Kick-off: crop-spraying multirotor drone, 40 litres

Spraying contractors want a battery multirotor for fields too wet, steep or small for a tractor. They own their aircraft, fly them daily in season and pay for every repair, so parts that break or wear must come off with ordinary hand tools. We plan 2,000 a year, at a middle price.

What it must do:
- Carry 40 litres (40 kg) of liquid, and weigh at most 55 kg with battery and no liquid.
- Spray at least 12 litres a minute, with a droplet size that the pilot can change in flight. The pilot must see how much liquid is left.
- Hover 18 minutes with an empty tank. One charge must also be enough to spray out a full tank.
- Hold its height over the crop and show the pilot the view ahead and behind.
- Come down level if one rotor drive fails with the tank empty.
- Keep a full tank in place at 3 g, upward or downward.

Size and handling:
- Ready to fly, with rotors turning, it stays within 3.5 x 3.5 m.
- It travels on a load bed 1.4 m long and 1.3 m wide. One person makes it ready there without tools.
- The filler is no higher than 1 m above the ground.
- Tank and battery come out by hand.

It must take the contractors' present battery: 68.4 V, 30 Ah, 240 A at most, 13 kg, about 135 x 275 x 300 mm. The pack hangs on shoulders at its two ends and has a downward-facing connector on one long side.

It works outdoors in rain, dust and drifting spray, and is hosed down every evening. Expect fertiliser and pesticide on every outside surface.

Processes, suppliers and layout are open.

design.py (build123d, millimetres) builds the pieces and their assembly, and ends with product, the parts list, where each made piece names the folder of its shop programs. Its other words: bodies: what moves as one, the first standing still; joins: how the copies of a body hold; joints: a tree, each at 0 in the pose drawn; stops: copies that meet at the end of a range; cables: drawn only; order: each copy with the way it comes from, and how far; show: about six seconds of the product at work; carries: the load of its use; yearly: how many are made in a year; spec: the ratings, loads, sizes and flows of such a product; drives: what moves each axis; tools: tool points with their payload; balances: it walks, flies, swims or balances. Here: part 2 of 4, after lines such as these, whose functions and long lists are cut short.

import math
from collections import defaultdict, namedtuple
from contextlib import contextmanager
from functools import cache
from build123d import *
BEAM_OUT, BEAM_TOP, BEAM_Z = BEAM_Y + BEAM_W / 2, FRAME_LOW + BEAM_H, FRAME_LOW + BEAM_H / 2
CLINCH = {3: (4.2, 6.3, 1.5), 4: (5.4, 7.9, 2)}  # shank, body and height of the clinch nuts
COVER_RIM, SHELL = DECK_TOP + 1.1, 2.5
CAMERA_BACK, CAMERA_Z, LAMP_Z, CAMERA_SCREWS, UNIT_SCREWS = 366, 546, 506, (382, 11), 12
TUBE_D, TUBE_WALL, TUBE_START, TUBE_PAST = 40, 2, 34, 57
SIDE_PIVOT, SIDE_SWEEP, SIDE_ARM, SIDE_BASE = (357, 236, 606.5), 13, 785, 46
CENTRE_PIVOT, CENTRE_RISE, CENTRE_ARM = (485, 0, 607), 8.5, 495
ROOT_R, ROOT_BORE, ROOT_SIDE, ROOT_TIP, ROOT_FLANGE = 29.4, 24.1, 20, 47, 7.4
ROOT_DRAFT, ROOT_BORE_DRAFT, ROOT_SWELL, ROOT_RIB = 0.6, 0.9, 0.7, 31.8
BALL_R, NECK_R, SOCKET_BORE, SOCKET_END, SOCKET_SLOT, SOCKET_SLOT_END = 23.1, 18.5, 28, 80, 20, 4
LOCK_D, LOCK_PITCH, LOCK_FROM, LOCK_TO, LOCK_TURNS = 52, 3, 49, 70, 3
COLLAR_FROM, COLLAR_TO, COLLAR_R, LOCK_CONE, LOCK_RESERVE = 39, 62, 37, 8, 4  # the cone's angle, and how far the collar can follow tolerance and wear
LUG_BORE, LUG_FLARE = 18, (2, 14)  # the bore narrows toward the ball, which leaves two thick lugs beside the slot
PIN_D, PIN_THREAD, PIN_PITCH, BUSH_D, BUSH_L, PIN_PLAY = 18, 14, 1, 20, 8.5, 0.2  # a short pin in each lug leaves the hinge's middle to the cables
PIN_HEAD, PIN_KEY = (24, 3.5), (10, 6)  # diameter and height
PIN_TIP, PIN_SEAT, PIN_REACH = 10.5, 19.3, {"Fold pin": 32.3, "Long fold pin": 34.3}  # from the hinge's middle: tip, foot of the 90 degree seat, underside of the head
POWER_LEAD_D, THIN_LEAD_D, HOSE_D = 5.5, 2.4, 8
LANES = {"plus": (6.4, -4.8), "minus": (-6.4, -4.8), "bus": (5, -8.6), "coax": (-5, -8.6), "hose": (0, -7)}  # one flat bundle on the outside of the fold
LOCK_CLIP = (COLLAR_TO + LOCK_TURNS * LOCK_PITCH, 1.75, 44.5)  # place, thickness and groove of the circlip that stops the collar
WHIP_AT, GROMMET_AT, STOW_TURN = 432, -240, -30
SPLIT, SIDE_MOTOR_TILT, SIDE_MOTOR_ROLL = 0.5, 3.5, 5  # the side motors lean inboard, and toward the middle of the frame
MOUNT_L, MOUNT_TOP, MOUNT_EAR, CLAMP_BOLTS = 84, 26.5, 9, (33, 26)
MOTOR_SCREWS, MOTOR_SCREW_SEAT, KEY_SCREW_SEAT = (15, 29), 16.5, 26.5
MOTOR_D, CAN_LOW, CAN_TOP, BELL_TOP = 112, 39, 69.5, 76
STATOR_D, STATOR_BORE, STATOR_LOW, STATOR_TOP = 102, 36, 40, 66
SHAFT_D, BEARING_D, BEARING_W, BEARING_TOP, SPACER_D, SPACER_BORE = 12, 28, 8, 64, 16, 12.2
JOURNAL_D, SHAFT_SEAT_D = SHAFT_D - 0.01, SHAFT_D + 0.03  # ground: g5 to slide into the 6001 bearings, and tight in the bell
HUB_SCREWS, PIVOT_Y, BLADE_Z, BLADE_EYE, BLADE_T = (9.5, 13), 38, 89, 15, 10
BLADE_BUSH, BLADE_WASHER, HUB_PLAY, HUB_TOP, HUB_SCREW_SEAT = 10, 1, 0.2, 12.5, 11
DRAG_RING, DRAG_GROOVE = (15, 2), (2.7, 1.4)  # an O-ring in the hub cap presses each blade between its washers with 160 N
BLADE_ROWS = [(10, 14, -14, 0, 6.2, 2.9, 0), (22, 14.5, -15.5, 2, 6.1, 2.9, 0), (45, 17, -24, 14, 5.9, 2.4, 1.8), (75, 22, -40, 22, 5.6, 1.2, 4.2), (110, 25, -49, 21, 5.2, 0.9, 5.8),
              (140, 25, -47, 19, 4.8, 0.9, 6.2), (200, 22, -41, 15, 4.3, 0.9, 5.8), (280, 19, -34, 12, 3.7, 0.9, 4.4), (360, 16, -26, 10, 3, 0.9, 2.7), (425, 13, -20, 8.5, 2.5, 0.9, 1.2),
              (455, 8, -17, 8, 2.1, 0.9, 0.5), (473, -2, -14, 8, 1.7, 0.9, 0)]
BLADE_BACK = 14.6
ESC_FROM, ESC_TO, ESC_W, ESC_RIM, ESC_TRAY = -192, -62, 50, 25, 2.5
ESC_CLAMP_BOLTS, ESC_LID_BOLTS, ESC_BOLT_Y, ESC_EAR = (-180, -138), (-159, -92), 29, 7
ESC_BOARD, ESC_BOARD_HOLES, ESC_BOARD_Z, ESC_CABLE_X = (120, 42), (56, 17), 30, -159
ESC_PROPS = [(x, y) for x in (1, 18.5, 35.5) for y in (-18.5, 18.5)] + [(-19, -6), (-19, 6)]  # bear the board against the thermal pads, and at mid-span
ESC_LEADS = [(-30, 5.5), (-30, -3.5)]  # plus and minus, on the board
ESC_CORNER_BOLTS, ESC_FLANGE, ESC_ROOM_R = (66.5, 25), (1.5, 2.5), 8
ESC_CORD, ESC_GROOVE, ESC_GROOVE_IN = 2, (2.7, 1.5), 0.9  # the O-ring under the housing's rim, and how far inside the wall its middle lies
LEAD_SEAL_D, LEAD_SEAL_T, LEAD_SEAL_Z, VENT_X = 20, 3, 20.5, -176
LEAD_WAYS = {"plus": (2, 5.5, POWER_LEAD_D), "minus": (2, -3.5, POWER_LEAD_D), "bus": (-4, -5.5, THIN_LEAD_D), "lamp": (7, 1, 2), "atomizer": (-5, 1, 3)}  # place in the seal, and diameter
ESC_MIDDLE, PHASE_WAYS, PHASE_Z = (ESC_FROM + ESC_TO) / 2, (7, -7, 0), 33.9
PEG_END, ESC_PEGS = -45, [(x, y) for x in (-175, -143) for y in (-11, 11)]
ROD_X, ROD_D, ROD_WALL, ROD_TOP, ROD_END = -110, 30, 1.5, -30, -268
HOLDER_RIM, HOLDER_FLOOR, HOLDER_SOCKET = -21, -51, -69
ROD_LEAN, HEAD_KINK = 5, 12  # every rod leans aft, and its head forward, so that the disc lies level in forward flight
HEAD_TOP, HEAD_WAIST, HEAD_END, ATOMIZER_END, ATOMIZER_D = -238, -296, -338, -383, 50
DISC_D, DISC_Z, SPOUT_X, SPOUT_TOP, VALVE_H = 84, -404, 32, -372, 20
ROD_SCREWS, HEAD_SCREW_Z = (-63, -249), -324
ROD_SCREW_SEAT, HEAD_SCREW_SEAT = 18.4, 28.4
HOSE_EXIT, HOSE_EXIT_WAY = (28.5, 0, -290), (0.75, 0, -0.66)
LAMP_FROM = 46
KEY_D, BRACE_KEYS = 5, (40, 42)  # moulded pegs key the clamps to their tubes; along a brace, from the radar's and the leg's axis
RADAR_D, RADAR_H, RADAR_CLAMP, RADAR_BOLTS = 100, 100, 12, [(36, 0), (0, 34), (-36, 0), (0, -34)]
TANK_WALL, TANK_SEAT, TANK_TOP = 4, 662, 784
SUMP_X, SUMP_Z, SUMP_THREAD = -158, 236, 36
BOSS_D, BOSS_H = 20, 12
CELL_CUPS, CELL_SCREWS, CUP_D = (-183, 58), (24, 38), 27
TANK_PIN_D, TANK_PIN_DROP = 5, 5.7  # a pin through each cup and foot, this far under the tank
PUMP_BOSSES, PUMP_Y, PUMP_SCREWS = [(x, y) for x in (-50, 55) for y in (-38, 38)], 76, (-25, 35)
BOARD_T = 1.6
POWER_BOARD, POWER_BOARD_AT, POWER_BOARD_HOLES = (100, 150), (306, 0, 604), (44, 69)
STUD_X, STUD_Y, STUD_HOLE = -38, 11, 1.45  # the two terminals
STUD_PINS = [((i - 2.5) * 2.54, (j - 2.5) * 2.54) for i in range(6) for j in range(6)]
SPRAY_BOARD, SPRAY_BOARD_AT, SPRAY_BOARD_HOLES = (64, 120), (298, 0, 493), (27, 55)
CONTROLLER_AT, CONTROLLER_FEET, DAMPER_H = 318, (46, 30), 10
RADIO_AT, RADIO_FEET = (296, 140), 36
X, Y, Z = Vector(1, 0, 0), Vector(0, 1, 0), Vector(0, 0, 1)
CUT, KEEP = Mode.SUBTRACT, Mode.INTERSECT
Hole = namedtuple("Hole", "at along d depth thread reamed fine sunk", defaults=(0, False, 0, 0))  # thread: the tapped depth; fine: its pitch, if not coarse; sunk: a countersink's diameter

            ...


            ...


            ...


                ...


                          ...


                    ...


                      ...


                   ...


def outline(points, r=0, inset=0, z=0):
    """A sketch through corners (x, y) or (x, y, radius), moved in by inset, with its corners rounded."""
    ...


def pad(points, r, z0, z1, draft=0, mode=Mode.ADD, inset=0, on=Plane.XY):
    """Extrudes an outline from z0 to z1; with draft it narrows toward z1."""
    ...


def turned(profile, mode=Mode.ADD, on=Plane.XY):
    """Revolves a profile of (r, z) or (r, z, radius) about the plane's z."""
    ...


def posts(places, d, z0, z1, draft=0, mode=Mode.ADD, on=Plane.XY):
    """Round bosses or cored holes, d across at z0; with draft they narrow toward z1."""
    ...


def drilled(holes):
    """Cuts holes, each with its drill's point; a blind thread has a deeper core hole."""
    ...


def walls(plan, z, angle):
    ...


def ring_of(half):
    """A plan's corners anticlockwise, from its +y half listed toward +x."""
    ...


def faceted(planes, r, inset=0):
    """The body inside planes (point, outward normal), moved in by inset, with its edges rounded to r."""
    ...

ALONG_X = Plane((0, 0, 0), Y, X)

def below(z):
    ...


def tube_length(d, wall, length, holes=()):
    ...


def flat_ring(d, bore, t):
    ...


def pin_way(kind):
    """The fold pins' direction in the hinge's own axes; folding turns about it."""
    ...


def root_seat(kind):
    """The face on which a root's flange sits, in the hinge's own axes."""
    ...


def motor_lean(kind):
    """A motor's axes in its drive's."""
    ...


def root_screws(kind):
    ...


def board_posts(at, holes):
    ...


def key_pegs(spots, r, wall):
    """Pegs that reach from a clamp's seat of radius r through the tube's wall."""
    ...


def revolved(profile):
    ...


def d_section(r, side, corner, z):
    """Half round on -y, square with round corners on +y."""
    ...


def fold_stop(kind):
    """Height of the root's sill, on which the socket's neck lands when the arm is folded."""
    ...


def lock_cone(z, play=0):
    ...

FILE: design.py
def root_holes(kind):
    seat = root_seat(kind).location
    holes = [Hole(point(seat, x, y, ROOT_FLANGE), -way(seat, Z), 5.5, ROOT_FLANGE + 2) for x, y in root_screws(kind)]
    return holes + [Hole(pin_way(kind) * (ROOT_RIB + 1), -pin_way(kind), BUSH_D, 2 * ROOT_RIB + 5, reamed=True)]


@cache
def make_arm_root(kind, raw=False):
    """A flange, two cheeks for the pins' bushes, and a half shell against which the open arm lies."""
    seat = root_seat(kind)
    foot = seat.origin.Z - 6
    grow = (COLLAR_FROM - foot) * tan(ROOT_DRAFT)
    flange = [(-45, -36), (45, -36), (45, 16), (30, 23.6), (-30, 23.6), (-45, 16)] if kind == "Centre" else paired([(-32.6, 6.5), (-24, 38), (24, 38), (32.6, 6.5)])
    with BuildPart() as root:
        extrude(d_section(ROOT_R + ROOT_SWELL + grow, ROOT_SIDE + grow, 8 + grow, foot), ROOT_TIP - foot, Z, taper=ROOT_DRAFT)
        rib = ROOT_RIB - foot * tan(ROOT_DRAFT)
        pad([(-22, -20), (22, -20), (rib, -6.5), (rib, 7.5), (24, 19), (-24, 19), (-rib, 7.5), (-rib, -6.5)], 3, foot, 30, ROOT_DRAFT)
        split(bisect_by=seat.offset(1), keep=Keep.TOP)
        pad(flange, 5, 0, ROOT_FLANGE, 10 if kind == "Centre" else 3, on=seat)
        pad(rect(28, max(x for x, _ in flange), -12 - 14 * (kind == "Centre"), 6), 0, 0, 1.8, on=seat)  # land for the gate
        for s in (-1, 1):  # cores where the ribs meet the flange
            pad(rect(s * 26, s * 29, -7, 6), 1.4, foot, seat.origin.Z + 8, 1.5, CUT)
        shrink = (ROOT_TIP - fold_stop(kind)) * tan(ROOT_BORE_DRAFT)
        extrude(-d_section(ROOT_BORE, 45, 4, ROOT_TIP), ROOT_TIP - fold_stop(kind), taper=ROOT_BORE_DRAFT, mode=CUT)
        extrude(-d_section(ROOT_BORE - shrink, ROOT_SIDE - 4.4, 4, fold_stop(kind)), fold_stop(kind) - foot, taper=-ROOT_DRAFT, mode=CUT)
        pad([(-0.8, ROOT_TIP + 1), (0, 35, 4), (19.6, 25, 14), (ROOT_SIDE + 2, -4), (40, -4), (40, ROOT_TIP + 1)], 0, -35, 35, mode=CUT, on=ALONG_X)
        turned([lock_cone(COLLAR_FROM - LOCK_RESERVE), lock_cone(ROOT_TIP), (40, ROOT_TIP), (40, COLLAR_FROM - LOCK_RESERVE - 4)], CUT)
        if not raw:
            drilled(root_holes(kind))
    return root.part


def socket_outside():
    ball = lambda z: (math.sqrt(BALL_R ** 2 - z * z), z)
    land = lambda z: (ROOT_BORE - 0.04 - (ROOT_TIP - z) * tan(ROOT_BORE_DRAFT), z)
    r, waist = LOCK_D / 2, math.sqrt(BALL_R ** 2 - NECK_R ** 2)
    return [ball(-16), ball(waist), (NECK_R, 28), land(TUBE_START), land(ROOT_TIP), (land(ROOT_TIP)[0], LOCK_FROM - 1), (r, LOCK_FROM + 1), (r, LOCK_TO - 2), (r - 2.5, LOCK_TO),
            (r - 2.5, SOCKET_END - 0.6), (r - 3, SOCKET_END)]


SOCKET_INSIDE = [(TUBE_D / 2 + 0.6, SOCKET_END), (TUBE_D / 2 + 0.05, SOCKET_END - 0.55), (TUBE_D / 2 + 0.05, TUBE_START), (SOCKET_BORE / 2, TUBE_START),
                 (SOCKET_BORE / 2, LUG_FLARE[1]), (LUG_BORE / 2, LUG_FLARE[0]), (LUG_BORE / 2, -16)]


def socket_holes(kind):
    seat = PIN_THREAD + 2 * (BALL_R - PIN_SEAT)
    return [Hole(pin_way(kind) * s * BALL_R, pin_way(kind) * -s, PIN_THREAD, 16, 16, fine=PIN_PITCH, sunk=round(seat, 1)) for s in (1, -1)]


@cache
def make_arm_socket(kind):
    """Takes the tube; its ball turns between the root's cheeks, and is slotted for the cables."""
    with BuildPart() as socket:
        with BuildSketch(Plane.XZ):
            with BuildLine():
                RadiusArc(*socket_outside()[:2], -BALL_R)
                Polyline(*socket_outside()[1:], *SOCKET_INSIDE, socket_outside()[0])
            make_face()
        revolve(axis=Axis.Z)
        z, t, groove = LOCK_CLIP
        turned(rect(groove / 2, LOCK_D / 2, z, z + t + 0.1), CUT)
        with BuildSketch(Plane.XZ):
            SlotCenterPoint((0, -15), (0, SOCKET_SLOT_END), SOCKET_SLOT)
        extrude(amount=BALL_R + 1, both=True, mode=CUT)
        drilled(socket_holes(kind))
    return socket.part


COLLAR_THREAD = ROOT_TIP + LOCK_RESERVE + 1
COLLAR_BORE = [lock_cone(COLLAR_FROM, 0.02), lock_cone(ROOT_TIP + LOCK_RESERVE, 0.02), (LOCK_D / 2, COLLAR_THREAD), (LOCK_D / 2, COLLAR_TO)]


@cache
def make_lock_collar(hand, raw=False):
    """Screws along the socket and wedges the root's half shell against it; thread and cone lock themselves."""
    mid, h = (COLLAR_FROM + COLLAR_TO) / 2, (COLLAR_TO - COLLAR_FROM) / 2
    with BuildPart() as collar:
        turned([(21, mid), (COLLAR_R, mid), (COLLAR_R - 0.5, mid + 6.5, 1.2), (34, mid + 6.5, 1), (33.6, mid + h, 1.5), (22.5, mid + h, 1.5)])
        pad([(-33, 14), (-24, 36, 8), (4, 45, 14), (34, 45, 2.5), (35, 39, 2.5), (18, 37, 3), (14, 28), (-10, 28)], 0, mid, mid + 7.5, 4)
        posts([(-31, 25)], 15, mid, mid + 9, 4)
        mirror(about=Plane.XY.offset(mid))
        if hand < 0:
            mirror(about=Plane.YZ, mode=Mode.REPLACE)
        if not raw:
            turned([(0, COLLAR_FROM), *COLLAR_BORE, (0, COLLAR_TO)], CUT)
    return collar.part


def fold_pin_profile(reach):
    r, crest, blank = PIN_D / 2 - 0.02, PIN_THREAD / 2, (PIN_THREAD - 0.65 * PIN_PITCH) / 2
    cone = lambda radius: (radius, PIN_SEAT + radius - crest)
    run_out, head, top = cone(blank)[1] - PIN_PITCH, PIN_HEAD[0] / 2, reach + PIN_HEAD[1]
    return [(0, PIN_TIP), (crest - 0.7, PIN_TIP), (crest, PIN_TIP + 0.7), (crest, run_out), (blank, run_out), cone(blank), cone(r), (r, reach), (head, reach), (head, top - 1), (head - 1, top), (0, top)]


@cache
def make_fold_pin(name):
    """Drawn from the hinge's middle. Its cone seats in the socket's lug like a wheel bolt's, so the cheek isn't squeezed; it turns with the arm."""
    with BuildPart() as pin:
        turned(fold_pin_profile(PIN_REACH[name]))
        with BuildSketch(Plane.XY.offset(PIN_REACH[name] + PIN_HEAD[1])):
            RegularPolygon(PIN_KEY[0] / 2, 6, major_radius=False)
        extrude(amount=-PIN_KEY[1], mode=CUT)
    return pin.part


FOLD_BUSH = [(PIN_D / 2 + 0.025, 0), (BUSH_D / 2 + 0.025, 0), (BUSH_D / 2 + 0.025, 0.4 - BUSH_L), (BUSH_D / 2 - 0.3, -BUSH_L), (PIN_D / 2 + 0.025, -BUSH_L)]


@cache
def make_fold_bush():
    return revolved(FOLD_BUSH)


def bung_slot():
    (x, y), r, low = LANES["plus"], POWER_LEAD_D / 2, LANES["hose"][1] - HOSE_D / 2
    return [(-x - r, low, 6), (x + r, low, 6), (x + r, y + r, r), (-x - r, y + r, r)]


@cache
def make_cable_bung():
    """Grips the bundle where it leaves the hinge; the gaps in the bundle are filled with neutral-cure silicone."""
    with BuildPart() as bung:
        with BuildSketch():
            Circle(SOCKET_BORE / 2 + 0.2)
            add(outline(bung_slot()), mode=CUT)
        extrude(amount=3)
    return bung.part


@cache
def make_arm_tube(kind):
    """Roll-wrapped carbon tube, drawn in the drive's axes."""
    arm = CENTRE_ARM if kind == "Centre" else SIDE_ARM
    with BuildPart() as tube:
        with BuildSketch(Plane.YZ.offset(TUBE_START - arm)):
            Circle(TUBE_D / 2)
            Circle(TUBE_D / 2 - TUBE_WALL, mode=CUT)
        extrude(amount=arm - TUBE_START + TUBE_PAST)
        posts([(ESC_CABLE_X, 0)], 18, 10, 21, mode=CUT)
        posts([(GROMMET_AT, 0)], 12, 10, 21, mode=CUT)
        posts([(LAMP_FROM + 5, 0)], 2.4, -21, -10, mode=CUT)
        posts([(ESC_CABLE_X, 0)], KEY_D + 0.3, -21, -10, mode=CUT)
        posts([(0, 0)], 4.2, -21, -10, mode=CUT, on=Plane(motor_lean(kind)))  # the key screw sets the motor's lean
        if kind != "Centre":
            posts([(ROD_X, 0)], 18, -21, -10, mode=CUT)
            posts([(WHIP_AT - arm, 0)], 5, -21, -10, mode=CUT)
    return tube.part


# ---------------------------------------------------------------- drive

def half_shell(x0, x1, bands=(), r=23, tilt=0):
    """The upper half of a sleeve round the tube, with raised bands."""
    profile = [(0, x0), (r - 4, x0), (r - 0.6, x0 + 0.6), (r, x0 + 2)]
    for x in bands:
        profile += [(r, x - 5), (r + 2, x - 4), (r + 2, x + 4), (r, x + 5)]
    turned(profile + [(r, x1 - 2), (r - 0.6, x1 - 0.6), (r - 4, x1), (0, x1)], on=ALONG_X.rotated((0, tilt, 0)))
    split(bisect_by=split_plane(tilt), keep=Keep.TOP)


def split_plane(tilt):
    return Plane.XY.rotated((0, tilt, 0)).offset(SPLIT)


def tube_seat(tilt=0):
    posts([(0, 0)], TUBE_D, -250, 100, mode=CUT, on=ALONG_X.rotated((0, tilt, 0)))


def clamp_ears(top):
    for x, y in four(*CLAMP_BOLTS):
        pad(rect(x - 4.4, x + 4.4, y * 0.72, y * 1.17), 1.6, -3, top, 1.5)


def mount_holes():
    return [Hole((x, y, MOUNT_EAR + 2), -Z, 4, 15, 15) for x, y in four(*CLAMP_BOLTS)]


@cache
def make_motor_mount(tilt, raw=False):
    """Drawn square to the motor; the tube runs through it at the tilt."""
    w = MOTOR_SCREWS[1]
    with BuildPart() as mount:
        posts(four(*MOTOR_SCREWS), 12.6, -2, MOUNT_TOP, 1.2)
        for s in (-1, 1):
            pad(rect(s * 11.6, s * (MOTOR_SCREWS[0] + 1.6), -w, w), 0, -2, MOUNT_TOP, 1.2)  # also shuts the bearings in
            pad(rect(-28, 28, s * 14, s * 17.6), 0, 10, MOUNT_TOP, 1.5)
        clamp_ears(MOUNT_EAR + 2)
        half_shell(-MOUNT_L / 2, MOUNT_L / 2, tilt=tilt)
        tube_seat(tilt)
        posts(four(*MOTOR_SCREWS), 8.4, -2, MOTOR_SCREW_SEAT, 1.5, CUT)
        posts(four(*MOTOR_SCREWS), 4.9, MOTOR_SCREW_SEAT - 1, MOUNT_TOP, 1.5, CUT)
        posts(four(*CLAMP_BOLTS), 3.2, -3, MOUNT_EAR + 2, 1.2, CUT)
        if not raw:
            drilled(mount_holes())
    return mount.part


def pedestal(x0, x1, top, wall):
    """A hollow foot, drawn upward."""
    pad(rect(x0, x1, -16.5, 16.5), 5, 8, top, 2)
    pad(rect(x0, x1, -16.5, 16.5), 5, top, 8, 1, CUT, wall)


def mount_cap_holes():
    """For the screw that keys the mount to the tube."""
    return [Hole((0, 0, KEY_SCREW_SEAT), -Z, 4, 9, 9)]


@cache
def make_mount_cap(tilt, raw=False):
    """Drawn upside down. Its foot has no flange, which would not draw from the die."""
    with BuildPart() as cap:
        pedestal(-26, 26, 40, 3.4)
        clamp_ears(MOUNT_EAR)
        half_shell(-MOUNT_L / 2, MOUNT_L / 2, (-CLAMP_BOLTS[0], -9, 9, CLAMP_BOLTS[0]), tilt=-tilt)
        posts([(0, 0)], 9, 18, KEY_SCREW_SEAT, 2)
        tube_seat(-tilt)
        posts(four(*CLAMP_BOLTS), 5.1, -3, MOUNT_EAR, 1.5, CUT)
        posts(four(*CLAMP_BOLTS), 7.4, MOUNT_EAR + 9, MOUNT_EAR, 1, CUT)
        if not raw:
            drilled(mount_cap_holes())
    return cap.part


BASE_LIP = BEARING_TOP + 2
BASE_BORE = [(BEARING_D / 2 + 0.5, MOUNT_TOP), (BEARING_D / 2 - 0.01, MOUNT_TOP + 0.5), (BEARING_D / 2 - 0.01, BEARING_TOP), (12, BEARING_TOP), (12, BASE_LIP)]
BASE_SEAT = [(STATOR_BORE / 2 - 0.5, BASE_LIP), (STATOR_BORE / 2 - 0.02, BASE_LIP - 0.5), (STATOR_BORE / 2 - 0.02, STATOR_LOW), (20, STATOR_LOW)]


def base_holes():
    return [Hole((x, y, MOUNT_TOP), Z, 4, 13, 13) for x, y in four(*MOTOR_SCREWS)]


@cache
def make_motor_base(raw=False):
    """A vented dish round the bearing tube, on which the stator sits."""
    low = MOUNT_TOP
    with BuildPart() as base:
        turned([(13.4, low), (41, low), (50, low + 9), (49.8, low + 10.5), (47, low + 10.5), (40, low + 3, 2), (20.2, low + 3, 1.5), (19.8, STATOR_LOW + 0.5), (19.1, STATOR_LOW + 0.5),
                (18.5, BASE_LIP), (0, BASE_LIP), (0, BEARING_TOP - 0.5), (12.6, BEARING_TOP - 0.5)])
        posts(four(*MOTOR_SCREWS), 10, low + 2, low + 10, 2)
        posts([(31 * cos(a), 31 * sin(a)) for a in (-33, 0, 33, 147, 180, 213)], 14, low + 4, low - 1, 2, CUT)
        pad(rect(-60, -39, -12, 12), 0, low + 11, low + 3.2, 5, CUT)  # way for the phase leads
        if not raw:
            turned([(0, low), *BASE_BORE, (0, BASE_LIP)], CUT)
            turned([*BASE_SEAT, (20, BASE_LIP)], CUT)
            drilled(base_holes())
    return base.part


def bell_holes():
    return [Hole((0, 0, BELL_TOP), -Z, SHAFT_D, 15, reamed=True)] + [Hole((x, y, BELL_TOP), -Z, 4, 11, 11) for x, y in four(*HUB_SCREWS)]


@cache
def make_motor_bell(raw=False):
    """Its lugs are bonded into the magnet ring; cooling air leaves between them."""
    r, roof = MOTOR_D / 2, BELL_TOP - 2.4
    with BuildPart() as bell:
        turned([(0, BELL_TOP), (r - 0.8, BELL_TOP, 1.2), (r - 0.6, CAN_TOP + 2), (r - 5.6, CAN_TOP + 2), (r - 5.8, roof), (13.6, roof), (13.4, CAN_TOP), (8.6, CAN_TOP), (8.3, BEARING_TOP), (5.7, BEARING_TOP), (5.2, roof), (0, roof)])
        posts(four(*HUB_SCREWS), 9, roof + 1, CAN_TOP, 2)
        for k in range(12):
            spoke = Plane.XY.rotated((0, 0, 30 * k))
            if k % 2 == 0:
                pad(rect(10, r - 5, -1.2, 1.2), 0, roof + 1, CAN_TOP + 2, 2, on=spoke)
            pad(rect(r - 5.5, r, -6.5, 6.5), 0, CAN_TOP + 2, CAN_TOP - 2.8, 2, on=spoke.rotated((0, 0, 15)))
        turned([(r - 0.6, CAN_TOP + 2), (r - 0.8, CAN_TOP), (r - 2.53, CAN_TOP), (r - 2.53, CAN_TOP - 3), (r + 2, CAN_TOP - 3), (r + 2, CAN_TOP + 2)], CUT)
        if not raw:
            drilled(bell_holes())
    return bell.part


CLIP_Z = MOUNT_TOP - 1.15
MOTOR_SHAFT = [(0, CLIP_Z - 1.8), (5.5, CLIP_Z - 1.8), (JOURNAL_D / 2, CLIP_Z - 1.3), (JOURNAL_D / 2, CLIP_Z), (4.5, CLIP_Z), (4.5, MOUNT_TOP), (JOURNAL_D / 2, MOUNT_TOP), (JOURNAL_D / 2, BEARING_TOP),
               (5.8, BEARING_TOP + 0.5), (SHAFT_SEAT_D / 2, BEARING_TOP + 1), (SHAFT_SEAT_D / 2, BELL_TOP), (8, BELL_TOP), (8, BELL_TOP + 2.5), (7.5, BELL_TOP + 3), (0, BELL_TOP + 3)]


@cache
def make_motor_shaft():
    """Its head centres the propeller hub, and the relief above the journal leads its seat into the bell."""
    return revolved(MOTOR_SHAFT)


@cache
def make_bearing_spacer():
    """Between the inner rings of the two sealed bearings: it takes the lift from the clip up to the bearing under the base's lip."""
    return flat_ring(SPACER_D, SPACER_BORE, BEARING_TOP - MOUNT_TOP - 2 * BEARING_W)


HUB_GAP = BLADE_T / 2 + BLADE_WASHER


def hub_faces(lower):
    """How far a half's inner and outer face lie from the blades' middle plane."""
    return (HUB_GAP, BLADE_Z - BELL_TOP) if lower else (HUB_GAP + HUB_PLAY, HUB_TOP)


def hub_holes(lower):
    return [Hole((0, s * PIVOT_Y, hub_faces(lower)[1]), -Z, 6 if lower else 6.2, 10, 10 * lower) for s in (-1, 1)]


@cache
def make_hub_half(lower, raw=False):
    """Drawn from the blades' middle plane outward. The block between the pivots stops the folded blades."""
    (face, top), y = hub_faces(lower), PIVOT_Y - BLADE_EYE - 0.04
    with BuildPart() as half:
        end = [(15.5, 19), (11, 27), (15, PIVOT_Y + 14, 12), (-15, PIVOT_Y + 14, 12), (-11, 27), (-15.5, 19)]
        pad(paired(end), 4, face, top, 3)
        pad(rect(-14.5, 14.5, -y - face * tan(2), y + face * tan(2)), 2, face, 0, 2)
        pad(rect(-5, 5, -18, 18), 2, 0, top - 4.5, 3, CUT)
        pad(rect(-11, 11, -7, 7), 2, 0, top - 5, 3, CUT)
        posts(four(*HUB_SCREWS), 5.1, 0, top, 1.5, CUT)
        if lower:
            posts([(0, 0)], 16.3, top, top - 3.3, 2, CUT)
        else:
            pad(rect(-4, 4, -8, 8), 2.5, top, 0, 3, CUT)
            posts(four(*HUB_SCREWS), 7.7, top, HUB_SCREW_SEAT, 3, CUT)
            r, (w, deep) = sum(DRAG_RING) / 2, DRAG_GROOVE
            for spot in paired([(0, PIVOT_Y, face)]):
                turned([(r - w / 2 - 0.05, 0), (r + w / 2 + 0.05, 0), (r + w / 2 - 0.05, deep), (r - w / 2 + 0.05, deep)], CUT, Plane(spot))
        if not raw:
            drilled(hub_holes(lower))
    return half.part


SLEEVE_L = 2 * HUB_GAP + HUB_PLAY
BLADE_SLEEVE = [(3.05, 0), (BLADE_BUSH / 2 - 0.35, 0), (BLADE_BUSH / 2 - 0.05, 0.3), (BLADE_BUSH / 2 - 0.05, SLEEVE_L - 0.3), (BLADE_BUSH / 2 - 0.35, SLEEVE_L), (3.05, SLEEVE_L)]


@cache
def make_blade_bush():
    return revolved(BLADE_SLEEVE)


@cache
def make_blade_washer():
    return flat_ring(26, BLADE_BUSH + 0.2, BLADE_WASHER)

def blade_stations(hand):
    """Each station's upper and lower curve from leading to trailing edge; the rows are smoothed to even steps."""
    spans = [r[0] for r in BLADE_ROWS]
    rates = [[(v - u) / (b[0] - a[0]) for u, v in zip(a, b)] for a, b in zip(BLADE_ROWS, BLADE_ROWS[1:])]
    slopes = [rates[0], *([2 * p * q / (p + q) if p * q > 0 else 0 for p, q in zip(a, b)] for a, b in zip(rates, rates[1:])), rates[-1]]
    stations = []
    for i in range(28):
        x = spans[0] + (spans[-1] - spans[0]) * i / 27
        k = min(sum(s <= x for s in spans), len(spans) - 1) - 1
        h = spans[k + 1] - spans[k]
        t = (x - spans[k]) / h
        _, lead, trail, pitch, thick, edge, rise = [(1 + 2 * t) * (1 - t) ** 2 * a + t * (1 - t) ** 2 * h * p + t * t * (3 - 2 * t) * b + t * t * (t - 1) * h * q
                                                    for a, b, p, q in zip(BLADE_ROWS[k], BLADE_ROWS[k + 1], slopes[k], slopes[k + 1])]
        camber, curves = 0.04 * (lead - trail) * min(pitch / 8, 1), []
        for side in (1, -1):
            curve = []
            for c in (0, 0.03, 0.12, 0.3, 0.5, 0.75, 1):
                y = lead + (trail - lead) * c
                half = (thick - edge) / 2 * 2.6 * math.sqrt(c) * (1 - c) + edge / 2 * min(c / 0.03, 1)
                curve.append(Vector(x, hand * y, rise + y * tan(pitch) + camber * (4 * c * (1 - c) - 0.7) + side * half))
            curves.append(Edge.make_spline(curve, parameters=[0, 0.17, 0.35, 0.55, 0.71, 0.87, 1]))
        stations.append(curves)
    return stations


@cache
def make_blade_root():
    with BuildPart() as root:
        e, back = BLADE_EYE, BLADE_BACK
        pad([(-back, -e, back), (19, -e, 2), (30, -12, 3), (30, 12, 3), (19, e, 2), (-back, e, back)], 0, 0, BLADE_T / 2, 2)
        split(bisect_by=Plane((e, 0, BLADE_T / 2), z_dir=(0.25, 0, 1)), keep=Keep.BOTTOM)
        mirror(about=Plane.XY)
    return root.part


def blade_flutes(side):
    """Core the root's upper (1) or lower (-1) face, along the pull of the blade; their floors run out into the neck."""
    face, web = side * BLADE_T / 2, side * 1.7
    with BuildPart() as flutes:
        posts([(10 * cos(a), 10 * sin(a)) for a in range(90, 271, 45)], 4.8, face, web, 2)
        for x0, x1, y in ((7.5, 30, 3.7), (5, 26, 10.4)):
            for s in (1, -1):
                pad(rect(x0, x1, s * y - 2.2, s * y + 2.2), 2, face, web, 2)
        split(bisect_by=Plane((BLADE_EYE, 0, web), z_dir=(-0.12, 0, side)))
    return flutes.part


@cache
def make_blade(hand):
    """hand 1 turns anticlockwise, seen from above."""
    with BuildPart() as blade:
        loft([Face(Wire([upper, Edge.make_line(upper @ 1, lower @ 1), lower])) for upper, lower in blade_stations(hand)])
        add(make_blade_root())
        add([blade_flutes(1), blade_flutes(-1)], mode=CUT)
        posts([(0, 0)], BLADE_BUSH + 0.1, -BLADE_T, BLADE_T, mode=CUT)
    return blade.part


def esc_bolts(along):
    return [(x, s * ESC_BOLT_Y) for x in along for s in (-1, 1)]


def lid_bolts():
    return esc_bolts(ESC_LID_BOLTS) + board_posts((ESC_MIDDLE, 0), ESC_CORNER_BOLTS)


def esc_plan():
    return rect(ESC_FROM, ESC_TO, -ESC_W / 2, ESC_W / 2)


def esc_holes():
    return [Hole((x, y, ESC_RIM), Z, 4, 11, 11) for x, y in lid_bolts()] + [Hole((ESC_TO, y, PHASE_Z), -X, 5.7, 4) for y in PHASE_WAYS]


ESC_FIN_FLOOR, ESC_CEILING, ESC_HUMP = 39, 36.6, -148
ESC_GATE_X = ESC_MIDDLE - ESC_CORNER_BOLTS[0] - 5


@cache
def make_controller_housing(raw=False):
    """A finned lid: tall over the capacitors, low over the transistors that it cools. Its flange closes on the tray's O-ring."""
    w, top = ESC_W / 2, 53
    with BuildPart() as housing:
        pad(esc_plan(), 5, ESC_RIM, ESC_FIN_FLOOR, 2)
        pad(esc_plan(), 5, ESC_RIM, ESC_RIM + ESC_FLANGE[1], 2, inset=-ESC_FLANGE[0])
        pad(rect(ESC_GATE_X, ESC_FROM, -12, 12), 1, ESC_RIM, ESC_RIM + 2, 2)  # land for the gate
        pad(rect(ESC_FROM + 0.5, ESC_HUMP, 0.5 - w, w - 0.5), 5, ESC_FIN_FLOOR - 1, top, 5)
        for k in range(11):
            x = ESC_HUMP + 5.5 + 6.2 * k
            pad(rect(x - 1.3, x + 1.3, 2 - w, w - 2), 0, ESC_FIN_FLOOR - 1, top - 3 * max(k - 7, 0), 2)
        posts(lid_bolts(), 9.6, ESC_RIM, ESC_RIM + 8, 2)
        for x, y in esc_bolts(ESC_LID_BOLTS):
            pad(rect(x - 3.5, x + 3.5, y * 0.82, y), 0, ESC_RIM, ESC_RIM + 7, 2)
        pad(esc_plan(), ESC_ROOM_R, ESC_RIM, ESC_CEILING, 2, CUT, 2.2)
        pad(rect(ESC_FROM + 0.5, ESC_HUMP, 0.5 - w, w - 0.5), ESC_ROOM_R, ESC_CEILING - 0.1, top - 2.2, 5, CUT, 2.2)
        if not raw:
            drilled(esc_holes())
    return housing.part


def esc_rests():
    return board_posts((ESC_MIDDLE, 0), ESC_BOARD_HOLES)


@cache
def make_controller_tray():
    """The O-ring's groove runs in a thickened rim, and the lead seal sits in a collar under a ledge."""
    low, x0, x1 = ESC_RIM - ESC_TRAY, ESC_CLAMP_BOLTS[0] - 5, ESC_CLAMP_BOLTS[1] + 5
    w, deep = ESC_GROOVE
    with BuildPart() as floor:
        pad(esc_plan(), 5, ESC_RIM, low - deep, 2, inset=-ESC_FLANGE[0] - 0.5)
        pad(rect(ESC_GATE_X, ESC_FROM, -12, 12), 1, ESC_RIM, low, 2)  # land for the gate
        pad(esc_plan(), ESC_ROOM_R, low - deep, low, 2, CUT, 4)
    with BuildPart() as groove:
        pad(esc_plan(), ESC_ROOM_R, ESC_RIM, ESC_RIM - deep, 2, inset=ESC_GROOVE_IN - w / 2 - 0.05)
        pad(esc_plan(), ESC_ROOM_R, ESC_RIM - deep, ESC_RIM, 2, CUT, ESC_GROOVE_IN + w / 2 - 0.05)
    with BuildPart() as tray:
        pad(rect(x0, x1, -25.2, 25.2), 3, ESC_RIM - 1, SPLIT, 1)
        pad(rect(x0, x1, -25.2, 25.2), 4, SPLIT, low, 1, CUT, 2.8)
        posts(esc_bolts(ESC_CLAMP_BOLTS), 9.4, ESC_RIM, SPLIT, 1)
        tube_seat()
        add(floor.part)
        posts(lid_bolts(), 10, ESC_RIM, low - 2, 1)
        posts([(ESC_CABLE_X, 0)], LEAD_SEAL_D + 4, low + 1, LEAD_SEAL_Z, 1)
        add(groove.part, mode=CUT)
        posts(esc_rests(), 5.6, low + 1, ESC_BOARD_Z, 1)
        posts(esc_rests(), 5.6, low + 1, low - 2.5, 1)
        posts([(ESC_MIDDLE + x, y) for x, y in ESC_PROPS], 4, low + 1, ESC_BOARD_Z, 1)
        posts(esc_rests(), 2.3, ESC_BOARD_Z, low - 1.1, 0.5, CUT)
        posts(lid_bolts(), 4.6, ESC_RIM, low - 2, 0.6, CUT)
        posts(esc_bolts(ESC_CLAMP_BOLTS), 4.2, ESC_RIM, 11, 0.6, CUT)
        posts(esc_bolts(ESC_CLAMP_BOLTS), 3, 0, 12, 0.5, CUT)
        posts([(ESC_CABLE_X, 0)], LEAD_SEAL_D, LEAD_SEAL_Z, LEAD_SEAL_Z + LEAD_SEAL_T, 0.6, CUT)
        posts([(ESC_CABLE_X, 0)], LEAD_SEAL_D - 2, ESC_RIM, low, mode=CUT)
        posts([(VENT_X, 0)], 2.5, ESC_RIM, low, mode=CUT)
    return tray.part


@cache
def make_lead_seal():
    """Tight in the tray and on each lead, and bedded in neutral-cure silicone."""
    with BuildPart() as seal:
        with BuildSketch():
            Circle(LEAD_SEAL_D / 2 + 0.3)
            for x, y, d in LEAD_WAYS.values():
                with Locations((x, y)):
                    Circle(0.9 * d / 2, mode=CUT)
        extrude(amount=LEAD_SEAL_T)
    return seal.part


PEG_FACE = Plane((0, 0, -PEG_END), X, (0, -sin(ROD_LEAN), cos(ROD_LEAN)))


def peg_holes():
    return [Hole(point(PEG_FACE.location, x, y, 0), -PEG_FACE.z_dir, 2.9, 13.6) for x, y in ESC_PEGS]


@cache
def make_controller_clamp(raw=False):
    """Drawn upside down. Its pegs end at the rod's lean; it is turned round for the other side."""
    x0, x1 = ESC_CLAMP_BOLTS[0] - 5, ESC_CLAMP_BOLTS[1] + 5
    with BuildPart() as clamp:
        pedestal(x0 + 4, x1 - 4, 38, 2.8)
        posts(ESC_PEGS, 8.8, 10, 2 - PEG_END, 0.8)
        split(bisect_by=PEG_FACE, keep=Keep.BOTTOM)
        half_shell(x0, x1)
        for x, y in esc_bolts(ESC_CLAMP_BOLTS):
            pad(rect(x - 1.5, x + 1.5, y * 0.72, y * 0.9), 0, SPLIT, ESC_EAR - 1, 2)
        posts(esc_bolts(ESC_CLAMP_BOLTS), 8.6, SPLIT, ESC_EAR, 1)
        tube_seat()
        key_pegs([(ESC_CABLE_X, 0)], TUBE_D / 2, TUBE_WALL)
        posts(esc_bolts(ESC_CLAMP_BOLTS), 3.9, SPLIT, ESC_EAR, 0.6, CUT)
        posts(ESC_PEGS, 5.6, 10, 28.4, 0.8, CUT)
        posts([(x, y + 0.5) for x, y in ESC_PEGS], 1.7, 2 - PEG_END, 33, 0.5, CUT)  # pilots
        if not raw:
            drilled(peg_holes())
    return clamp.part


def bare_board(size, holes, leads=(), d=0):
    """With its screw holes, and holes of d for heavy leads."""
    with BuildPart() as board:
        with BuildSketch():
            RectangleRounded(*size, 3)
            with Locations(*four(*holes)):
                Circle(1.6, mode=CUT)
        extrude(amount=BOARD_T)
        if leads:
            posts(leads, d, 0, BOARD_T, mode=CUT)
    return board.part


@cache
def make_controller_board():
    return bare_board(ESC_BOARD, ESC_BOARD_HOLES, ESC_LEADS, 4.4)


@cache
def make_power_board():
    pins = [(STUD_X + dx, STUD_Y + dy) for dx, dy in STUD_PINS]
    return bare_board(POWER_BOARD, POWER_BOARD_HOLES, paired(pins), STUD_HOLE)


@cache
def make_spray_board():
    return bare_board(SPRAY_BOARD, SPRAY_BOARD_HOLES)


def lamp_cap_holes():
    return [Hole((-22.6, 0, 5), X, 3.2, 4)]


@cache
def make_lamp_cap(raw=False):
    seat = TUBE_PAST + 1 - LAMP_FROM
    with BuildPart() as cap:
        for k in range(10):
            pad(rect(15, 28, -1.1, 1.1), 0, 0, 32, 0.6, on=Plane.XY.rotated((0, 0, 36 * k + 18)))
        turned([(21.5, 0), (26, 0), (25.6, 22, 6), (19.5, 30.4), (16, 30.4), (18.2, 27), (19.6, seat + 1), (21.5, seat + 1)], KEEP)
        turned([(0, 32), (3, 32), (19, 31, 5), (20.6, seat + 2), (22.4, seat + 1.5), (22.6, 0), (20.25, 0), (20.1, seat), (18.4, seat), (17, 29, 3), (0, 30)])
        if not raw:
            drilled(lamp_cap_holes())
    return cap.part


# ---------------------------------------------------------------- drop rod and atomizer

ROD_FIXINGS = [(ROD_SCREWS[0], Y), (ROD_SCREWS[1], X), (ROD_SCREWS[1], -X)]
ROD_SEAT = Plane((0, 0, ROD_END), (cos(HEAD_KINK), 0, sin(HEAD_KINK)), (-sin(HEAD_KINK), 0, cos(HEAD_KINK)))  # the rod's end, in the head's axes


def rod_holder_holes():
    return [Hole((ROD_X, ROD_SCREW_SEAT, ROD_SCREWS[0]), -Y, 3.2, 6)]


@cache
def make_rod_holder(raw=False):
    plan = ring_of([(-190, 28.5), (45, 28.5)])
    planes = walls(plan, HOLDER_RIM, -5) + [((0, 0, HOLDER_FLOOR), -Z), ((0, 0, 20), Z)]
    with BuildPart() as ribs:  # tie the socket to the walls
        for x in (ROD_X - 9, ROD_X + 9):
            pad(rect(x - 1, x + 1, -30, 30), 0, HOLDER_FLOOR, ROD_TOP, 0.6)
        pad(rect(ROD_X - 25, ROD_X + 60, -1, 1), 0, HOLDER_FLOOR, ROD_TOP - 6, 0.6)
        add(faceted(planes, 12, 1), mode=KEEP)
    with BuildPart() as holder:
        add(faceted(planes, 13))
        add(faceted(planes, 13 - SHELL, SHELL), mode=CUT)
        below(HOLDER_RIM)
        add(ribs.part)
        posts([(ROD_X, 0)], ROD_D + 6.6, HOLDER_FLOOR + 1, ROD_TOP + 2.5, 0.8)
        posts([(ROD_X, 0)], ROD_D + 7, HOLDER_FLOOR + 1, HOLDER_SOCKET, 1)
        for x in (-80, -50):
            pad(rect(x - 0.9, x + 0.9, -15, 15), 0, HOLDER_FLOOR + 1, -43, 0.6)
        posts(ESC_PEGS, 12.6, HOLDER_FLOOR + 1, PEG_END, 1)
        posts(ESC_PEGS, 8, HOLDER_FLOOR, PEG_END - SHELL, 1, CUT)
        posts(ESC_PEGS, 3.9, PEG_END - 3, PEG_END, mode=CUT)
        posts([(ROD_X, 0)], ROD_D + 0.82, HOLDER_SOCKET, ROD_TOP, 0.52, CUT)
        posts([(ROD_X, 0)], 22, ROD_TOP, ROD_TOP + 3, mode=CUT)
        if not raw:
            drilled(rod_holder_holes())
    return holder.part


def drop_rod_holes():
    return [Hole(out * (ROD_D / 2) + Z * (z - ROD_END), -out, 2.3, 3) for z, out in ROD_FIXINGS]


@cache
def make_drop_rod():
    return tube_length(ROD_D, ROD_WALL, ROD_TOP - ROD_END, drop_rod_holes())


def head_holes():
    motor = [Hole((0, s * 28.6, HEAD_SCREW_Z), -s * Y, 3.4, 5) for s in (-1, 1)]
    rod = [Hole(point(ROD_SEAT.location, 0, s * ROD_SCREW_SEAT, ROD_SCREWS[1] - ROD_END), -s * Y, 3.2, 5) for s in (-1, 1)]
    return [*motor, *rod, Hole(Vector(HOSE_EXIT) + Vector(HOSE_EXIT_WAY) * 5, -Vector(HOSE_EXIT_WAY), 10, 21)]


HEAD_SHIFT = (ROD_END - HEAD_TOP) * tan(HEAD_KINK)


@cache
def rod_socket():
    """The fore and aft halves of the rod's socket. The halves of the mould pass each other in it, so its sides are relieved and only the fore half has a ledge."""
    r, middle = ROD_D / 2 + 0.05, (HEAD_TOP + ROD_END) / 2
    shut = Plane((HEAD_SHIFT / 2, 0, middle), z_dir=(cos(3), 0, -sin(3)))
    halves = []
    for keep, floor, ends in ((Keep.BOTTOM, 0, (middle + 22, middle - 22)), (Keep.TOP, -4, (middle - 22, middle + 22))):
        with BuildPart() as half:
            posts([(0, 0)], 2 * r, -10, 45, on=ROD_SEAT)
            pad(rect(HEAD_SHIFT - 0.7, 0.7, -r - 0.5, r + 0.5), 0, *ends, 0.6)
            split(bisect_by=shut, keep=keep)
            split(bisect_by=ROD_SEAT.offset(floor), keep=Keep.TOP)
            below(HEAD_TOP)
        halves.append(half.part)
    return halves


@cache
def make_atomizer_head(raw=False, solid=False):
    """A cone that takes the rod at the kink, on a ribbed sleeve for the motor; x points aft."""
    r, neck, lobe = ATOMIZER_D / 2, ROD_D / 2, 14.5
    cone = lambda wall: Solid.make_loft([Wire.make_circle(d - wall, Plane((x, 0, z))) for d, x, z in ((r + 1.4, 0, HEAD_WAIST), (neck + 3.8, HEAD_SHIFT, HEAD_TOP))], True)
    with BuildPart() as hollow:
        add(cone(2.1))
        below(HEAD_TOP - 11)
        posts([(0, 0)], ROD_D + 4.2, -2.4, 40, mode=CUT, on=ROD_SEAT)
        pad(rect(-9.5, 30, -30, 30), 0, -2.4, 40, mode=CUT, on=ROD_SEAT)
        posts([(0, 0)], 22, HEAD_WAIST + 1, ROD_END + 4, 0.6)
    with BuildPart() as crescent:
        posts([(lobe, 0)], 19, HEAD_WAIST + 0.5, HEAD_TOP - 13, 0.6)
        posts([(0, 0)], ROD_D + 3.6, HEAD_TOP - 12, HEAD_WAIST, 0.6, CUT)
    with BuildPart() as head:
        add(cone(0))
        turned([(0, HEAD_WAIST), (r + 3.1, HEAD_WAIST), (r + 3.6, HEAD_END), (0, HEAD_END)])
        posts([(lobe, 0)], 24, HEAD_WAIST, HEAD_TOP - 0.5, 1)
        for k in range(4):
            pad(rect(r + 2, r + 7, -3, 3), 2, HEAD_END, HEAD_WAIST + 3, 1, on=Plane.XY.rotated((0, 0, 45 + 90 * k)))
        for a in (side + 12 * k for side in (90, 180, 270) for k in range(-2, 3)):
            pad(rect(r + 1.6, r + 5, -1.1, 1.1), 0, HEAD_WAIST + 1, HEAD_WAIST - 8, 1, CUT, on=Plane.XY.rotated((0, 0, a)))
        pad(paired([(13.2, 7), (22.6, 4.6)]), 2, HEAD_TOP, HEAD_TOP - 10.5, 1, CUT)
        for s in (-1, 1):  # seats for the rod screws
            pad(rect(-7.4, 5, s * (ROD_SCREW_SEAT - 0.12), s * r), 0, HEAD_TOP + 1, ROD_END + 1, 0.6, CUT)
        turned([(0, HEAD_END), (r + 0.5, HEAD_END), (r + 0.05, HEAD_WAIST - 5), (r - 0.6, HEAD_WAIST - 5), (r - 0.7, HEAD_WAIST), (0, HEAD_WAIST)], CUT)
        add([hollow.part, crescent.part], mode=CUT)
        if not solid:
            add(rod_socket(), mode=CUT)
        if not raw:
            drilled(head_holes())
    return head.part


SHROUD_SCREWS = [(0, 14), (0, -14)]


def shroud_holes():
    """The jet, which slants down from under the valve, and the valve's thread."""
    return [Hole((20, 0, ATOMIZER_END - 9.8), (cos(30), 0, sin(30)), 3, 12.5), Hole((SPOUT_X, 0, SPOUT_TOP), -Z, 6, 16.5, 13.5)]


@cache
def make_disc_shroud(raw=False):
    """Covers the disc; its jet throws the liquid on the disc's hub."""
    r, z = DISC_D / 2, ATOMIZER_END
    with BuildPart() as shroud:
        turned([(6, z), (22, z, 1.5), (22.6, z - 10, 2), (r, z - 13, 2), (r + 0.3, z - 19), (r - 1.8, z - 19), (r - 2, z - 15), (20.6, z - 12), (20.1, z - 2), (6, z - 2)])
        posts([(SPOUT_X, 0)], 12.6, z - 12.9, SPOUT_TOP, 1)
        pad(rect(21.4, SPOUT_X - 4, -2.7, 2.7), 0, z - 11.6, z - 2.5, 1)
        posts([(SPOUT_X, 0)], 8.4, z - 16, z - 8.8, 1, CUT)
        pad(rect(23.6, SPOUT_X, -1.3, 1.3), 0, z - 16, z - 10.2, 1, CUT)
        posts([(SPOUT_X, 0)], 4.4, SPOUT_TOP, SPOUT_TOP - 16.5, 0.6, CUT)
        posts(SHROUD_SCREWS, 3.4, z - 2, z, mode=CUT)
        if not raw:
            drilled(shroud_holes())
    return shroud.part


DISC_HUB = (ATOMIZER_END - 14, DISC_Z - 4)


@cache
def make_atomizer_disc():
    r, z = DISC_D / 2 - 0.5, DISC_Z
    with BuildPart() as disc:
        for k in range(18):
            pad(rect(18, r - 1, -0.75, 0.75), 0, z - 5, z + 0.5, 2, on=Plane.XY.rotated((0, 0, 20 * k)))
        turned([(12, DISC_HUB[1] - 1), (r, z - 2.5), (r, z + 1), (12, z + 1)], KEEP)
        turned([(1.7, DISC_HUB[1] - 2), (12, DISC_HUB[1] - 2, 6), (r, z - 3.4), (r, z - 1.6), (12, DISC_HUB[1], 6), (5.6, DISC_HUB[1]), (5.4, DISC_HUB[0]), (1.7, DISC_HUB[0])])
        extrude(d_shaft(6.02, DISC_HUB[1]), DISC_HUB[0] - DISC_HUB[1], Z, taper=-0.55, mode=CUT)
    return disc.part


def d_shaft(d, z):
    """The section of a shaft end with a driving flat."""
    return Face(Wire.make_circle(d / 2, Plane.XY.offset(z))).split(Plane.YZ.offset(d / 2 - 0.5), Keep.BOTTOM)


# ---------------------------------------------------------------- bought parts

SCREW_HEADS = {"ISO4762": {3: (5.5, 3), 4: (7, 4), 5: (8.5, 5)}, "ISO7380": {3: (5.7, 1.65), 4: (7.6, 2.2), 5: (9.5, 2.75), 6: (10.5, 3.3)}, "TAPPING": {2.9: (5.5, 2.4), 3.5: (6.6, 2.9), 4.2: (8, 3.5)}}
SCREWS = {"Bracket screw": "ISO7380 M5x16", "Root screw": "ISO4762 M5x16", "Leg bolt": "ISO4762 M5x40", "Frame screw": "ISO7380 M4x10", "Board screw": "ISO7380 M3x8", "Small screw": "ISO7380 M3x6",
          "Cap screw": "ISO4762 M4x20", "Hub screw": "ISO4762 M4x30", "Lid screw": "ISO4762 M4x12", "Blade screw": "ISO7380 M6x25",
          "Radar bolt": "ISO4762 M4x30", "Plastic screw": "TAPPING 3.5x16", "Rod screw": "TAPPING 2.9x6.5", "Post screw": "TAPPING 2.9x9.5", "Boss screw": "TAPPING 4.2x13", "Cover screw": "ISO7380 M4x8",
          "Pan screw": "ISO7380 M4x10"}


def screw_name(name):
    """Machine screws come with a lock on the thread; where they pass through ASA it is a dry one."""
    if SCREWS[name].startswith("TAPPING") or name == "Leg bolt":
        return name
    return name + (", nylon patch lock" if name in ("Pan screw", "Cover screw") else ", thread lock")


def screw_sizes(name):
    norm, size = SCREWS[name].split()
    d, length = (float(v) for v in size.lstrip("M").split("x"))
    return norm, d, length, *SCREW_HEADS[norm][d]


@cache
def make_screw(name):
    norm, d, length, head, high = screw_sizes(name)
    crown = {"ISO4762": [(head / 2, 0.9 * high), (0.45 * head, high)], "ISO7380": [(head / 2, 0.15 * high), (0.4 * head, 0.65 * high), (0.2 * head + 0.3, high)], "TAPPING": [(head / 2, 0.58 * high), (0.33 * head, high)]}[norm]
    tip = (0.1 * d, 0.8 * d) if norm == "TAPPING" else (0.39 * d, 0.12 * d)
    with BuildPart() as screw:
        turned([(0, -length), (tip[0], -length), (d / 2, tip[1] - length), (d / 2, 0), (head / 2, 0), *crown, (0, high)])
        with BuildSketch(Plane.XY.offset(high)):
            RegularPolygon(d * (0.42 if norm == "ISO4762" else 0.33), 6)
        extrude(amount=-0.55 * high, mode=CUT)
    return screw.part


@cache
def make_nut(d, flats, high, collar=0):
    with BuildPart() as nut:
        with BuildSketch():
            RegularPolygon(flats / 2, 6, major_radius=False)
        extrude(amount=high)
        if collar:
            posts([(0, 0)], 0.93 * flats, high, high + collar, 18)
        posts([(0, 0)], d, 0, high + collar, mode=CUT)
    return nut.part


@cache
def make_clinch_nut(d):
    shank, body, high = CLINCH[d]
    return revolved([(d / 2, -0.9), (shank / 2, -0.9), (shank / 2, 0), (body / 2, 0), (body / 2, high), (d / 2, high)])


@cache
def make_drag_ring():
    with BuildPart() as ring:
        Torus(sum(DRAG_RING) / 2, DRAG_RING[1] / 2)
    return ring.part


@cache
def make_controller_ring():
    """As it lies in the tray's groove."""
    path = outline(esc_plan(), ESC_ROOM_R, ESC_GROOVE_IN, ESC_RIM - ESC_GROOVE[1] / 2).outer_wire()
    with BuildPart() as ring:
        with BuildSketch(Plane(path @ 0, z_dir=path % 0)):
            Circle(ESC_CORD / 2)
        sweep(path=path)
    return ring.part


@cache
def make_vent_patch():
    """Lets the sealed controller breathe as it warms and cools."""
    return revolved(rect(0, 4, 0, 0.3))


@cache
def make_blanking_plug():
    """Shuts the atomizer lead's hole in the arms that have none."""
    r = LEAD_WAYS["atomizer"][2] / 2
    return revolved([(0, -LEAD_SEAL_T), (r - 0.4, -LEAD_SEAL_T), (r, 0.5 - LEAD_SEAL_T), (r, 0), (r + 1, 0), (r + 1, 3), (0, 3)])


@cache
def make_bearing_ring(inner):
    return flat_ring(17.1, SHAFT_D, BEARING_W) if inner else flat_ring(BEARING_D, 17.7, BEARING_W)


@cache
def make_shaft_clip():
    with BuildPart() as clip:
        turned([(4.5, 0), (9.25, 0), (9.25, 1.1), (4.5, 1.1)])
        pad(rect(0, 10, -3.8, 3.8), 0, 0, 1.1, mode=CUT)
    return clip.part


@cache
def make_stator():
    """36 wound teeth on a spoked carrier."""
    r, low, top = STATOR_D / 2, STATOR_LOW, STATOR_TOP
    with BuildPart() as stator:
        turned([(STATOR_BORE / 2, low), (21, low), (21, low + 11), (34, low + 11), (34, low + 3), (37, low + 3), (38, low, 2), (r - 2.5, low, 2), (r - 2.5, low + 3), (r, low + 3), (r, top - 3), (r - 2.5, top - 3), (r - 2.5, top, 2),
                (38, top, 2), (37, top - 3), (34, top - 3), (34, top - 11), (21, top - 11), (21, top - 2), (STATOR_BORE / 2, top - 2)])
        with BuildSketch(Plane.XY.offset(low)):
            with PolarLocations(r - 5.5, 36):
                Rectangle(13, 1.6)
            with PolarLocations(27.5, 6):
                Circle(5.5)
        extrude(amount=top - low, mode=CUT)
    return stator.part


@cache
def make_magnet_ring():
    r = MOTOR_D / 2
    return revolved([(r - 2.5, CAN_LOW), (r - 1, CAN_LOW), (r, CAN_LOW + 1), (r, CAN_TOP), (r - 2.5, CAN_TOP), (r - 2.5, STATOR_TOP - 3), (STATOR_D / 2 + 0.5, STATOR_TOP - 3), (STATOR_D / 2 + 0.5, STATOR_LOW + 3), (r - 2.5, STATOR_LOW + 3)])


@cache
def make_thermal_pad():
    """Between a row of transistors and the housing."""
    with BuildPart() as strip:
        pad(rect(-23, 23, -4.5, 4.5), 0, 0, -3.5)
    return strip.part


@cache
def make_tip_lamp():
    return revolved([(0, -1.5), (17.8, -1.5), (17.8, 0), (19.9, 0), (19.9, 1), (13, 1), (12, 9, 4), (0, 11)])


@cache
def make_grommet():
    with BuildPart() as grommet:
        pad(rect(-13, 13, -8, 8), 7, 15, 22.5, 8)
        pad(rect(-7, 7, -3.5, 3.5), 3, 22.5, 21.3, 8, CUT)
        tube_seat()
        posts([(0, 0)], 12.2, 16, 20.5)
    return grommet.part


@cache
def make_whip_antenna():
    """Its band is drawn closed round the tube, without its buckle."""
    with BuildPart() as whip:
        posts([(0, 0)], TUBE_D + 4, -5, 5, on=ALONG_X)
        turned([(0, -19), (10, -19), (9, -27), (6.2, -38), (5.6, -190), (4.6, -196), (0, -196)])
        tube_seat()
    return whip.part


@cache
def make_atomizer_motor():
    r, z = ATOMIZER_D / 2, ATOMIZER_END
    with BuildPart() as motor:
        turned([(0, HEAD_WAIST - 5), (r - 0.6, HEAD_WAIST - 5), (r, HEAD_WAIST - 5.6), (r, z + 6), (r - 2, z + 5), (r - 2, z), (3.05, z), (3.05, z + 25), (0, z + 25)])
        posts(SHROUD_SCREWS, 3, z, z + 7, mode=CUT)
        for s in (-1, 1):
            posts([(0, 0)], 3, r, r - 7, mode=CUT, on=Plane((0, 0, HEAD_SCREW_Z), X, s * Y))
    return motor.part


@cache
def make_atomizer_shaft():
    with BuildPart() as shaft:
        posts([(0, 0)], 6, DISC_HUB[0] + 1, ATOMIZER_END + 25)
        extrude(d_shaft(6, DISC_HUB[1]), DISC_HUB[0] + 1 - DISC_HUB[1], Z)
        posts([(0, 0)], 3, DISC_HUB[1], DISC_HUB[1] + 8, mode=CUT)
    return shaft.part


@cache
def make_radar():
    r = RADAR_D / 2
    with BuildPart() as radar:
        turned([(r, 0, 1), (r, -14), (r - 0.8, -14.5), (r, -15), (r - 1, -RADAR_H, 7), (0, -RADAR_H), (0, 3 - RADAR_H), (r - 4, 3 - RADAR_H, 4), (r - 3, -30), (4.05, -30), (4.05, -14), (1, -14), (1, 0)])
        posts(RADAR_BOLTS, 4, 0, -9, mode=CUT)
    return radar.part


@cache
def make_radar_scanner():
    """The turning antenna inside the radome."""
    with BuildPart() as scanner:
        posts([(0, 0)], 8, -14, -36)
        pad(rect(-5, 5, -38, 38), 2, -34, 8 - RADAR_H)
    return scanner.part


@cache
def make_rtk_antenna():
    return revolved([(0, -10), (5, -10), (5, 0), (18.5, 0), (18, 51, 3), (0, 51)])


@cache
def make_flight_controller():
    with BuildPart() as box:
        pad(rect(-52, 52, -36, 36), 5, 0, 3)
        pad(rect(-41, 41, -35, 35), 4, 3, 22, 2)
        with BuildSketch(Plane.XY.offset(22)):
            with GridLocations(1, 6, 1, 11):
                Rectangle(56, 2)
        extrude(amount=8)
        posts([(34, y) for y in (-22, 0, 22)], 11, 22, 29)
        posts(four(*CONTROLLER_FEET), 3.4, 0, 3, mode=CUT)
    return box.part


@cache
def make_damper():
    return revolved([(0, -5), (1.5, -5), (1.5, 0), (5, 0), (4.2, DAMPER_H / 2), (5, DAMPER_H), (1.5, DAMPER_H), (1.5, DAMPER_H - 5), (0, DAMPER_H - 5)])


@cache
def make_radio():
    with BuildPart() as radio:
        pad(rect(-RADIO_FEET - 5, RADIO_FEET + 5, -8, 8), 3, 0, 2)
        pad(rect(-30, 30, -25, 25), 4, 0, 22, 2)
        posts([(s * RADIO_FEET, 0) for s in (-1, 1)], 3.4, 0, 2, mode=CUT)
    return radio.part


@cache
def make_camera():
    """Looks along z; its back is on z = 0."""
    with BuildPart() as camera:
        pad(rect(-22, 22, -21, 21), 6, 0, 36, 2)
        pad(rect(-15, 15, -14, 14), 5, 36, 33, 20, CUT)
        turned([(0, 32), (9, 32), (8, 36, 3), (0, 37.5)])
        posts([(-UNIT_SCREWS, 0), (UNIT_SCREWS, 0)], 3, 0, 7, mode=CUT)
    return camera.part


@cache
def make_lamp_bar():
    with BuildPart() as bar:
        pad(rect(-22, 22, -11, 11), 3, 0, 12)
        pad([(-112, -17, 14), (112, -17, 14), (112, 17, 14), (-112, 17, 14)], 0, 11, 42, 3)
        pad(rect(-104, 104, -11, 11), 10, 42, 39.5, 20, CUT)
        for x, r in ((-88, 9), (0, 5), (88, 9)):
            turned([(0, 38), (r, 38), (r - 1, 41, 2), (0, 42)], on=Plane.XY.shift_origin((x, 0, 0)))
        for d, z in ((3.4, 0), (6.4, 4)):
            posts([(-UNIT_SCREWS, 0), (UNIT_SCREWS, 0)], d, z, 42, mode=CUT)
    return bar.part


@cache
def make_load_cell():
    """A bending beam, screwed down at one end, with a rubber-lined steel cup for the tank's foot at the other (x = 0). Shell and lining are drawn as one."""
    top = TANK_SEAT - BEAM_TOP
    with BuildPart() as cell:
        pad(rect(17, 46, -11, 11), 0, 0, 2)
        pad(rect(-14, 46, -11, 11), 0, 2, 15)
        posts([(0, 0)], CUP_D, 15, top - 1, 3)
        posts([(0, 0)], BOSS_D - 0.1, top, top - BOSS_H, mode=CUT)
        posts([(x, 0) for x in CELL_SCREWS], 4.4, 0, 15, mode=CUT)
        posts([(x, 8.5) for x in (4, 11)], 9, -12, 12, mode=CUT, on=Plane.XZ)
        posts([(0, top - TANK_PIN_DROP)], TANK_PIN_D + 0.2, -CUP_D, CUP_D, mode=CUT, on=Plane.XZ)
    return cell.part


@cache
def make_tank_pin():
    """Its button lets the two balls sink in, and it pulls out by hand."""
    r = TANK_PIN_D / 2
    with BuildPart() as pin:
        turned([(0, -CUP_D - 6), (r - 0.8, -CUP_D - 6), (r, -CUP_D - 5), (r, 0), (5, 0), (5, 2), (3.5, 3), (3.5, 7), (5, 8), (5, 10), (2, 10), (2, 12), (0, 12)])
        with Locations(*[(s * (r - 0.5), 0, -CUP_D - 0.5) for s in (1, -1)]):
            Sphere(1)
    return pin.part


@cache
def make_pump():
    """Hangs under the plate: head toward the sump, motor behind."""
    axis = Plane((0, 0, -32), Y, X)
    with BuildPart() as pump:
        pad(rect(-34, 44, -9, 9), 3, 0, -10)
        pad(rect(-62, 8, -27, 27), 7, -5, -59)
        turned([(0, 8), (26, 8), (26, 72, 4), (0, 72)], on=axis)
        turned([(0, -84), (5, -84), (6, -78), (6, -62), (0, -62)], on=axis)
        turned([(0, 26), (4.5, 26), (4.5, 40), (0, 40)], on=Plane((-40, 0, -44), X, Y))
        turned([(0, 26), (4.5, 26), (4.5, 40), (0, 40)], on=Plane((-40, 0, -44), X, -Y))
        posts([(x, 0) for x in PUMP_SCREWS], 4, 0, -10, mode=CUT)
    return pump.part


@cache
def make_flow_meter():
    with BuildPart() as meter:
        pad(rect(-22, 32, -20, 20), 4, 0, -30, 2)
        posts([(y, -20) for y in (-10, 10)], 8, -34, 0, on=ALONG_X)
        posts([(y, z) for y in (-10, 10) for z in (-11, -22)], 6, 0, 46, on=ALONG_X)
        posts([(-15, 0), (25, 0)], 4, 0, -10, mode=CUT)
    return meter.part


@cache
def make_sump_filter():
    with BuildPart() as sump:
        turned([(SUMP_THREAD / 2, 3), (25, 3), (25, 21), (20, 24), (18, 40, 3), (0, 40), (0, 37), (14, 37), (14, 19.6), (SUMP_THREAD / 2, 19.6)])
        for a in (-50, 50):
            spout = Plane((0, 0, 30), Z, (cos(a), sin(a), 0))
            turned([(4, 14), (6.5, 14), (6.5, 40), (5.5, 46), (4, 46)], on=spout)
            posts([(0, 0)], 8, 8, 46, mode=CUT, on=spout)
    return sump.part


@cache
def make_level_sensor():
    with BuildPart() as sensor:
        pad(rect(-11, 11, -20, 16), 3, 0, 3)
        pad(rect(-11, 11, -20, -5), 3, 0, 11, 2)
        posts([(0, 0)], 4.5, 0, 3, mode=CUT)
    return sensor.part
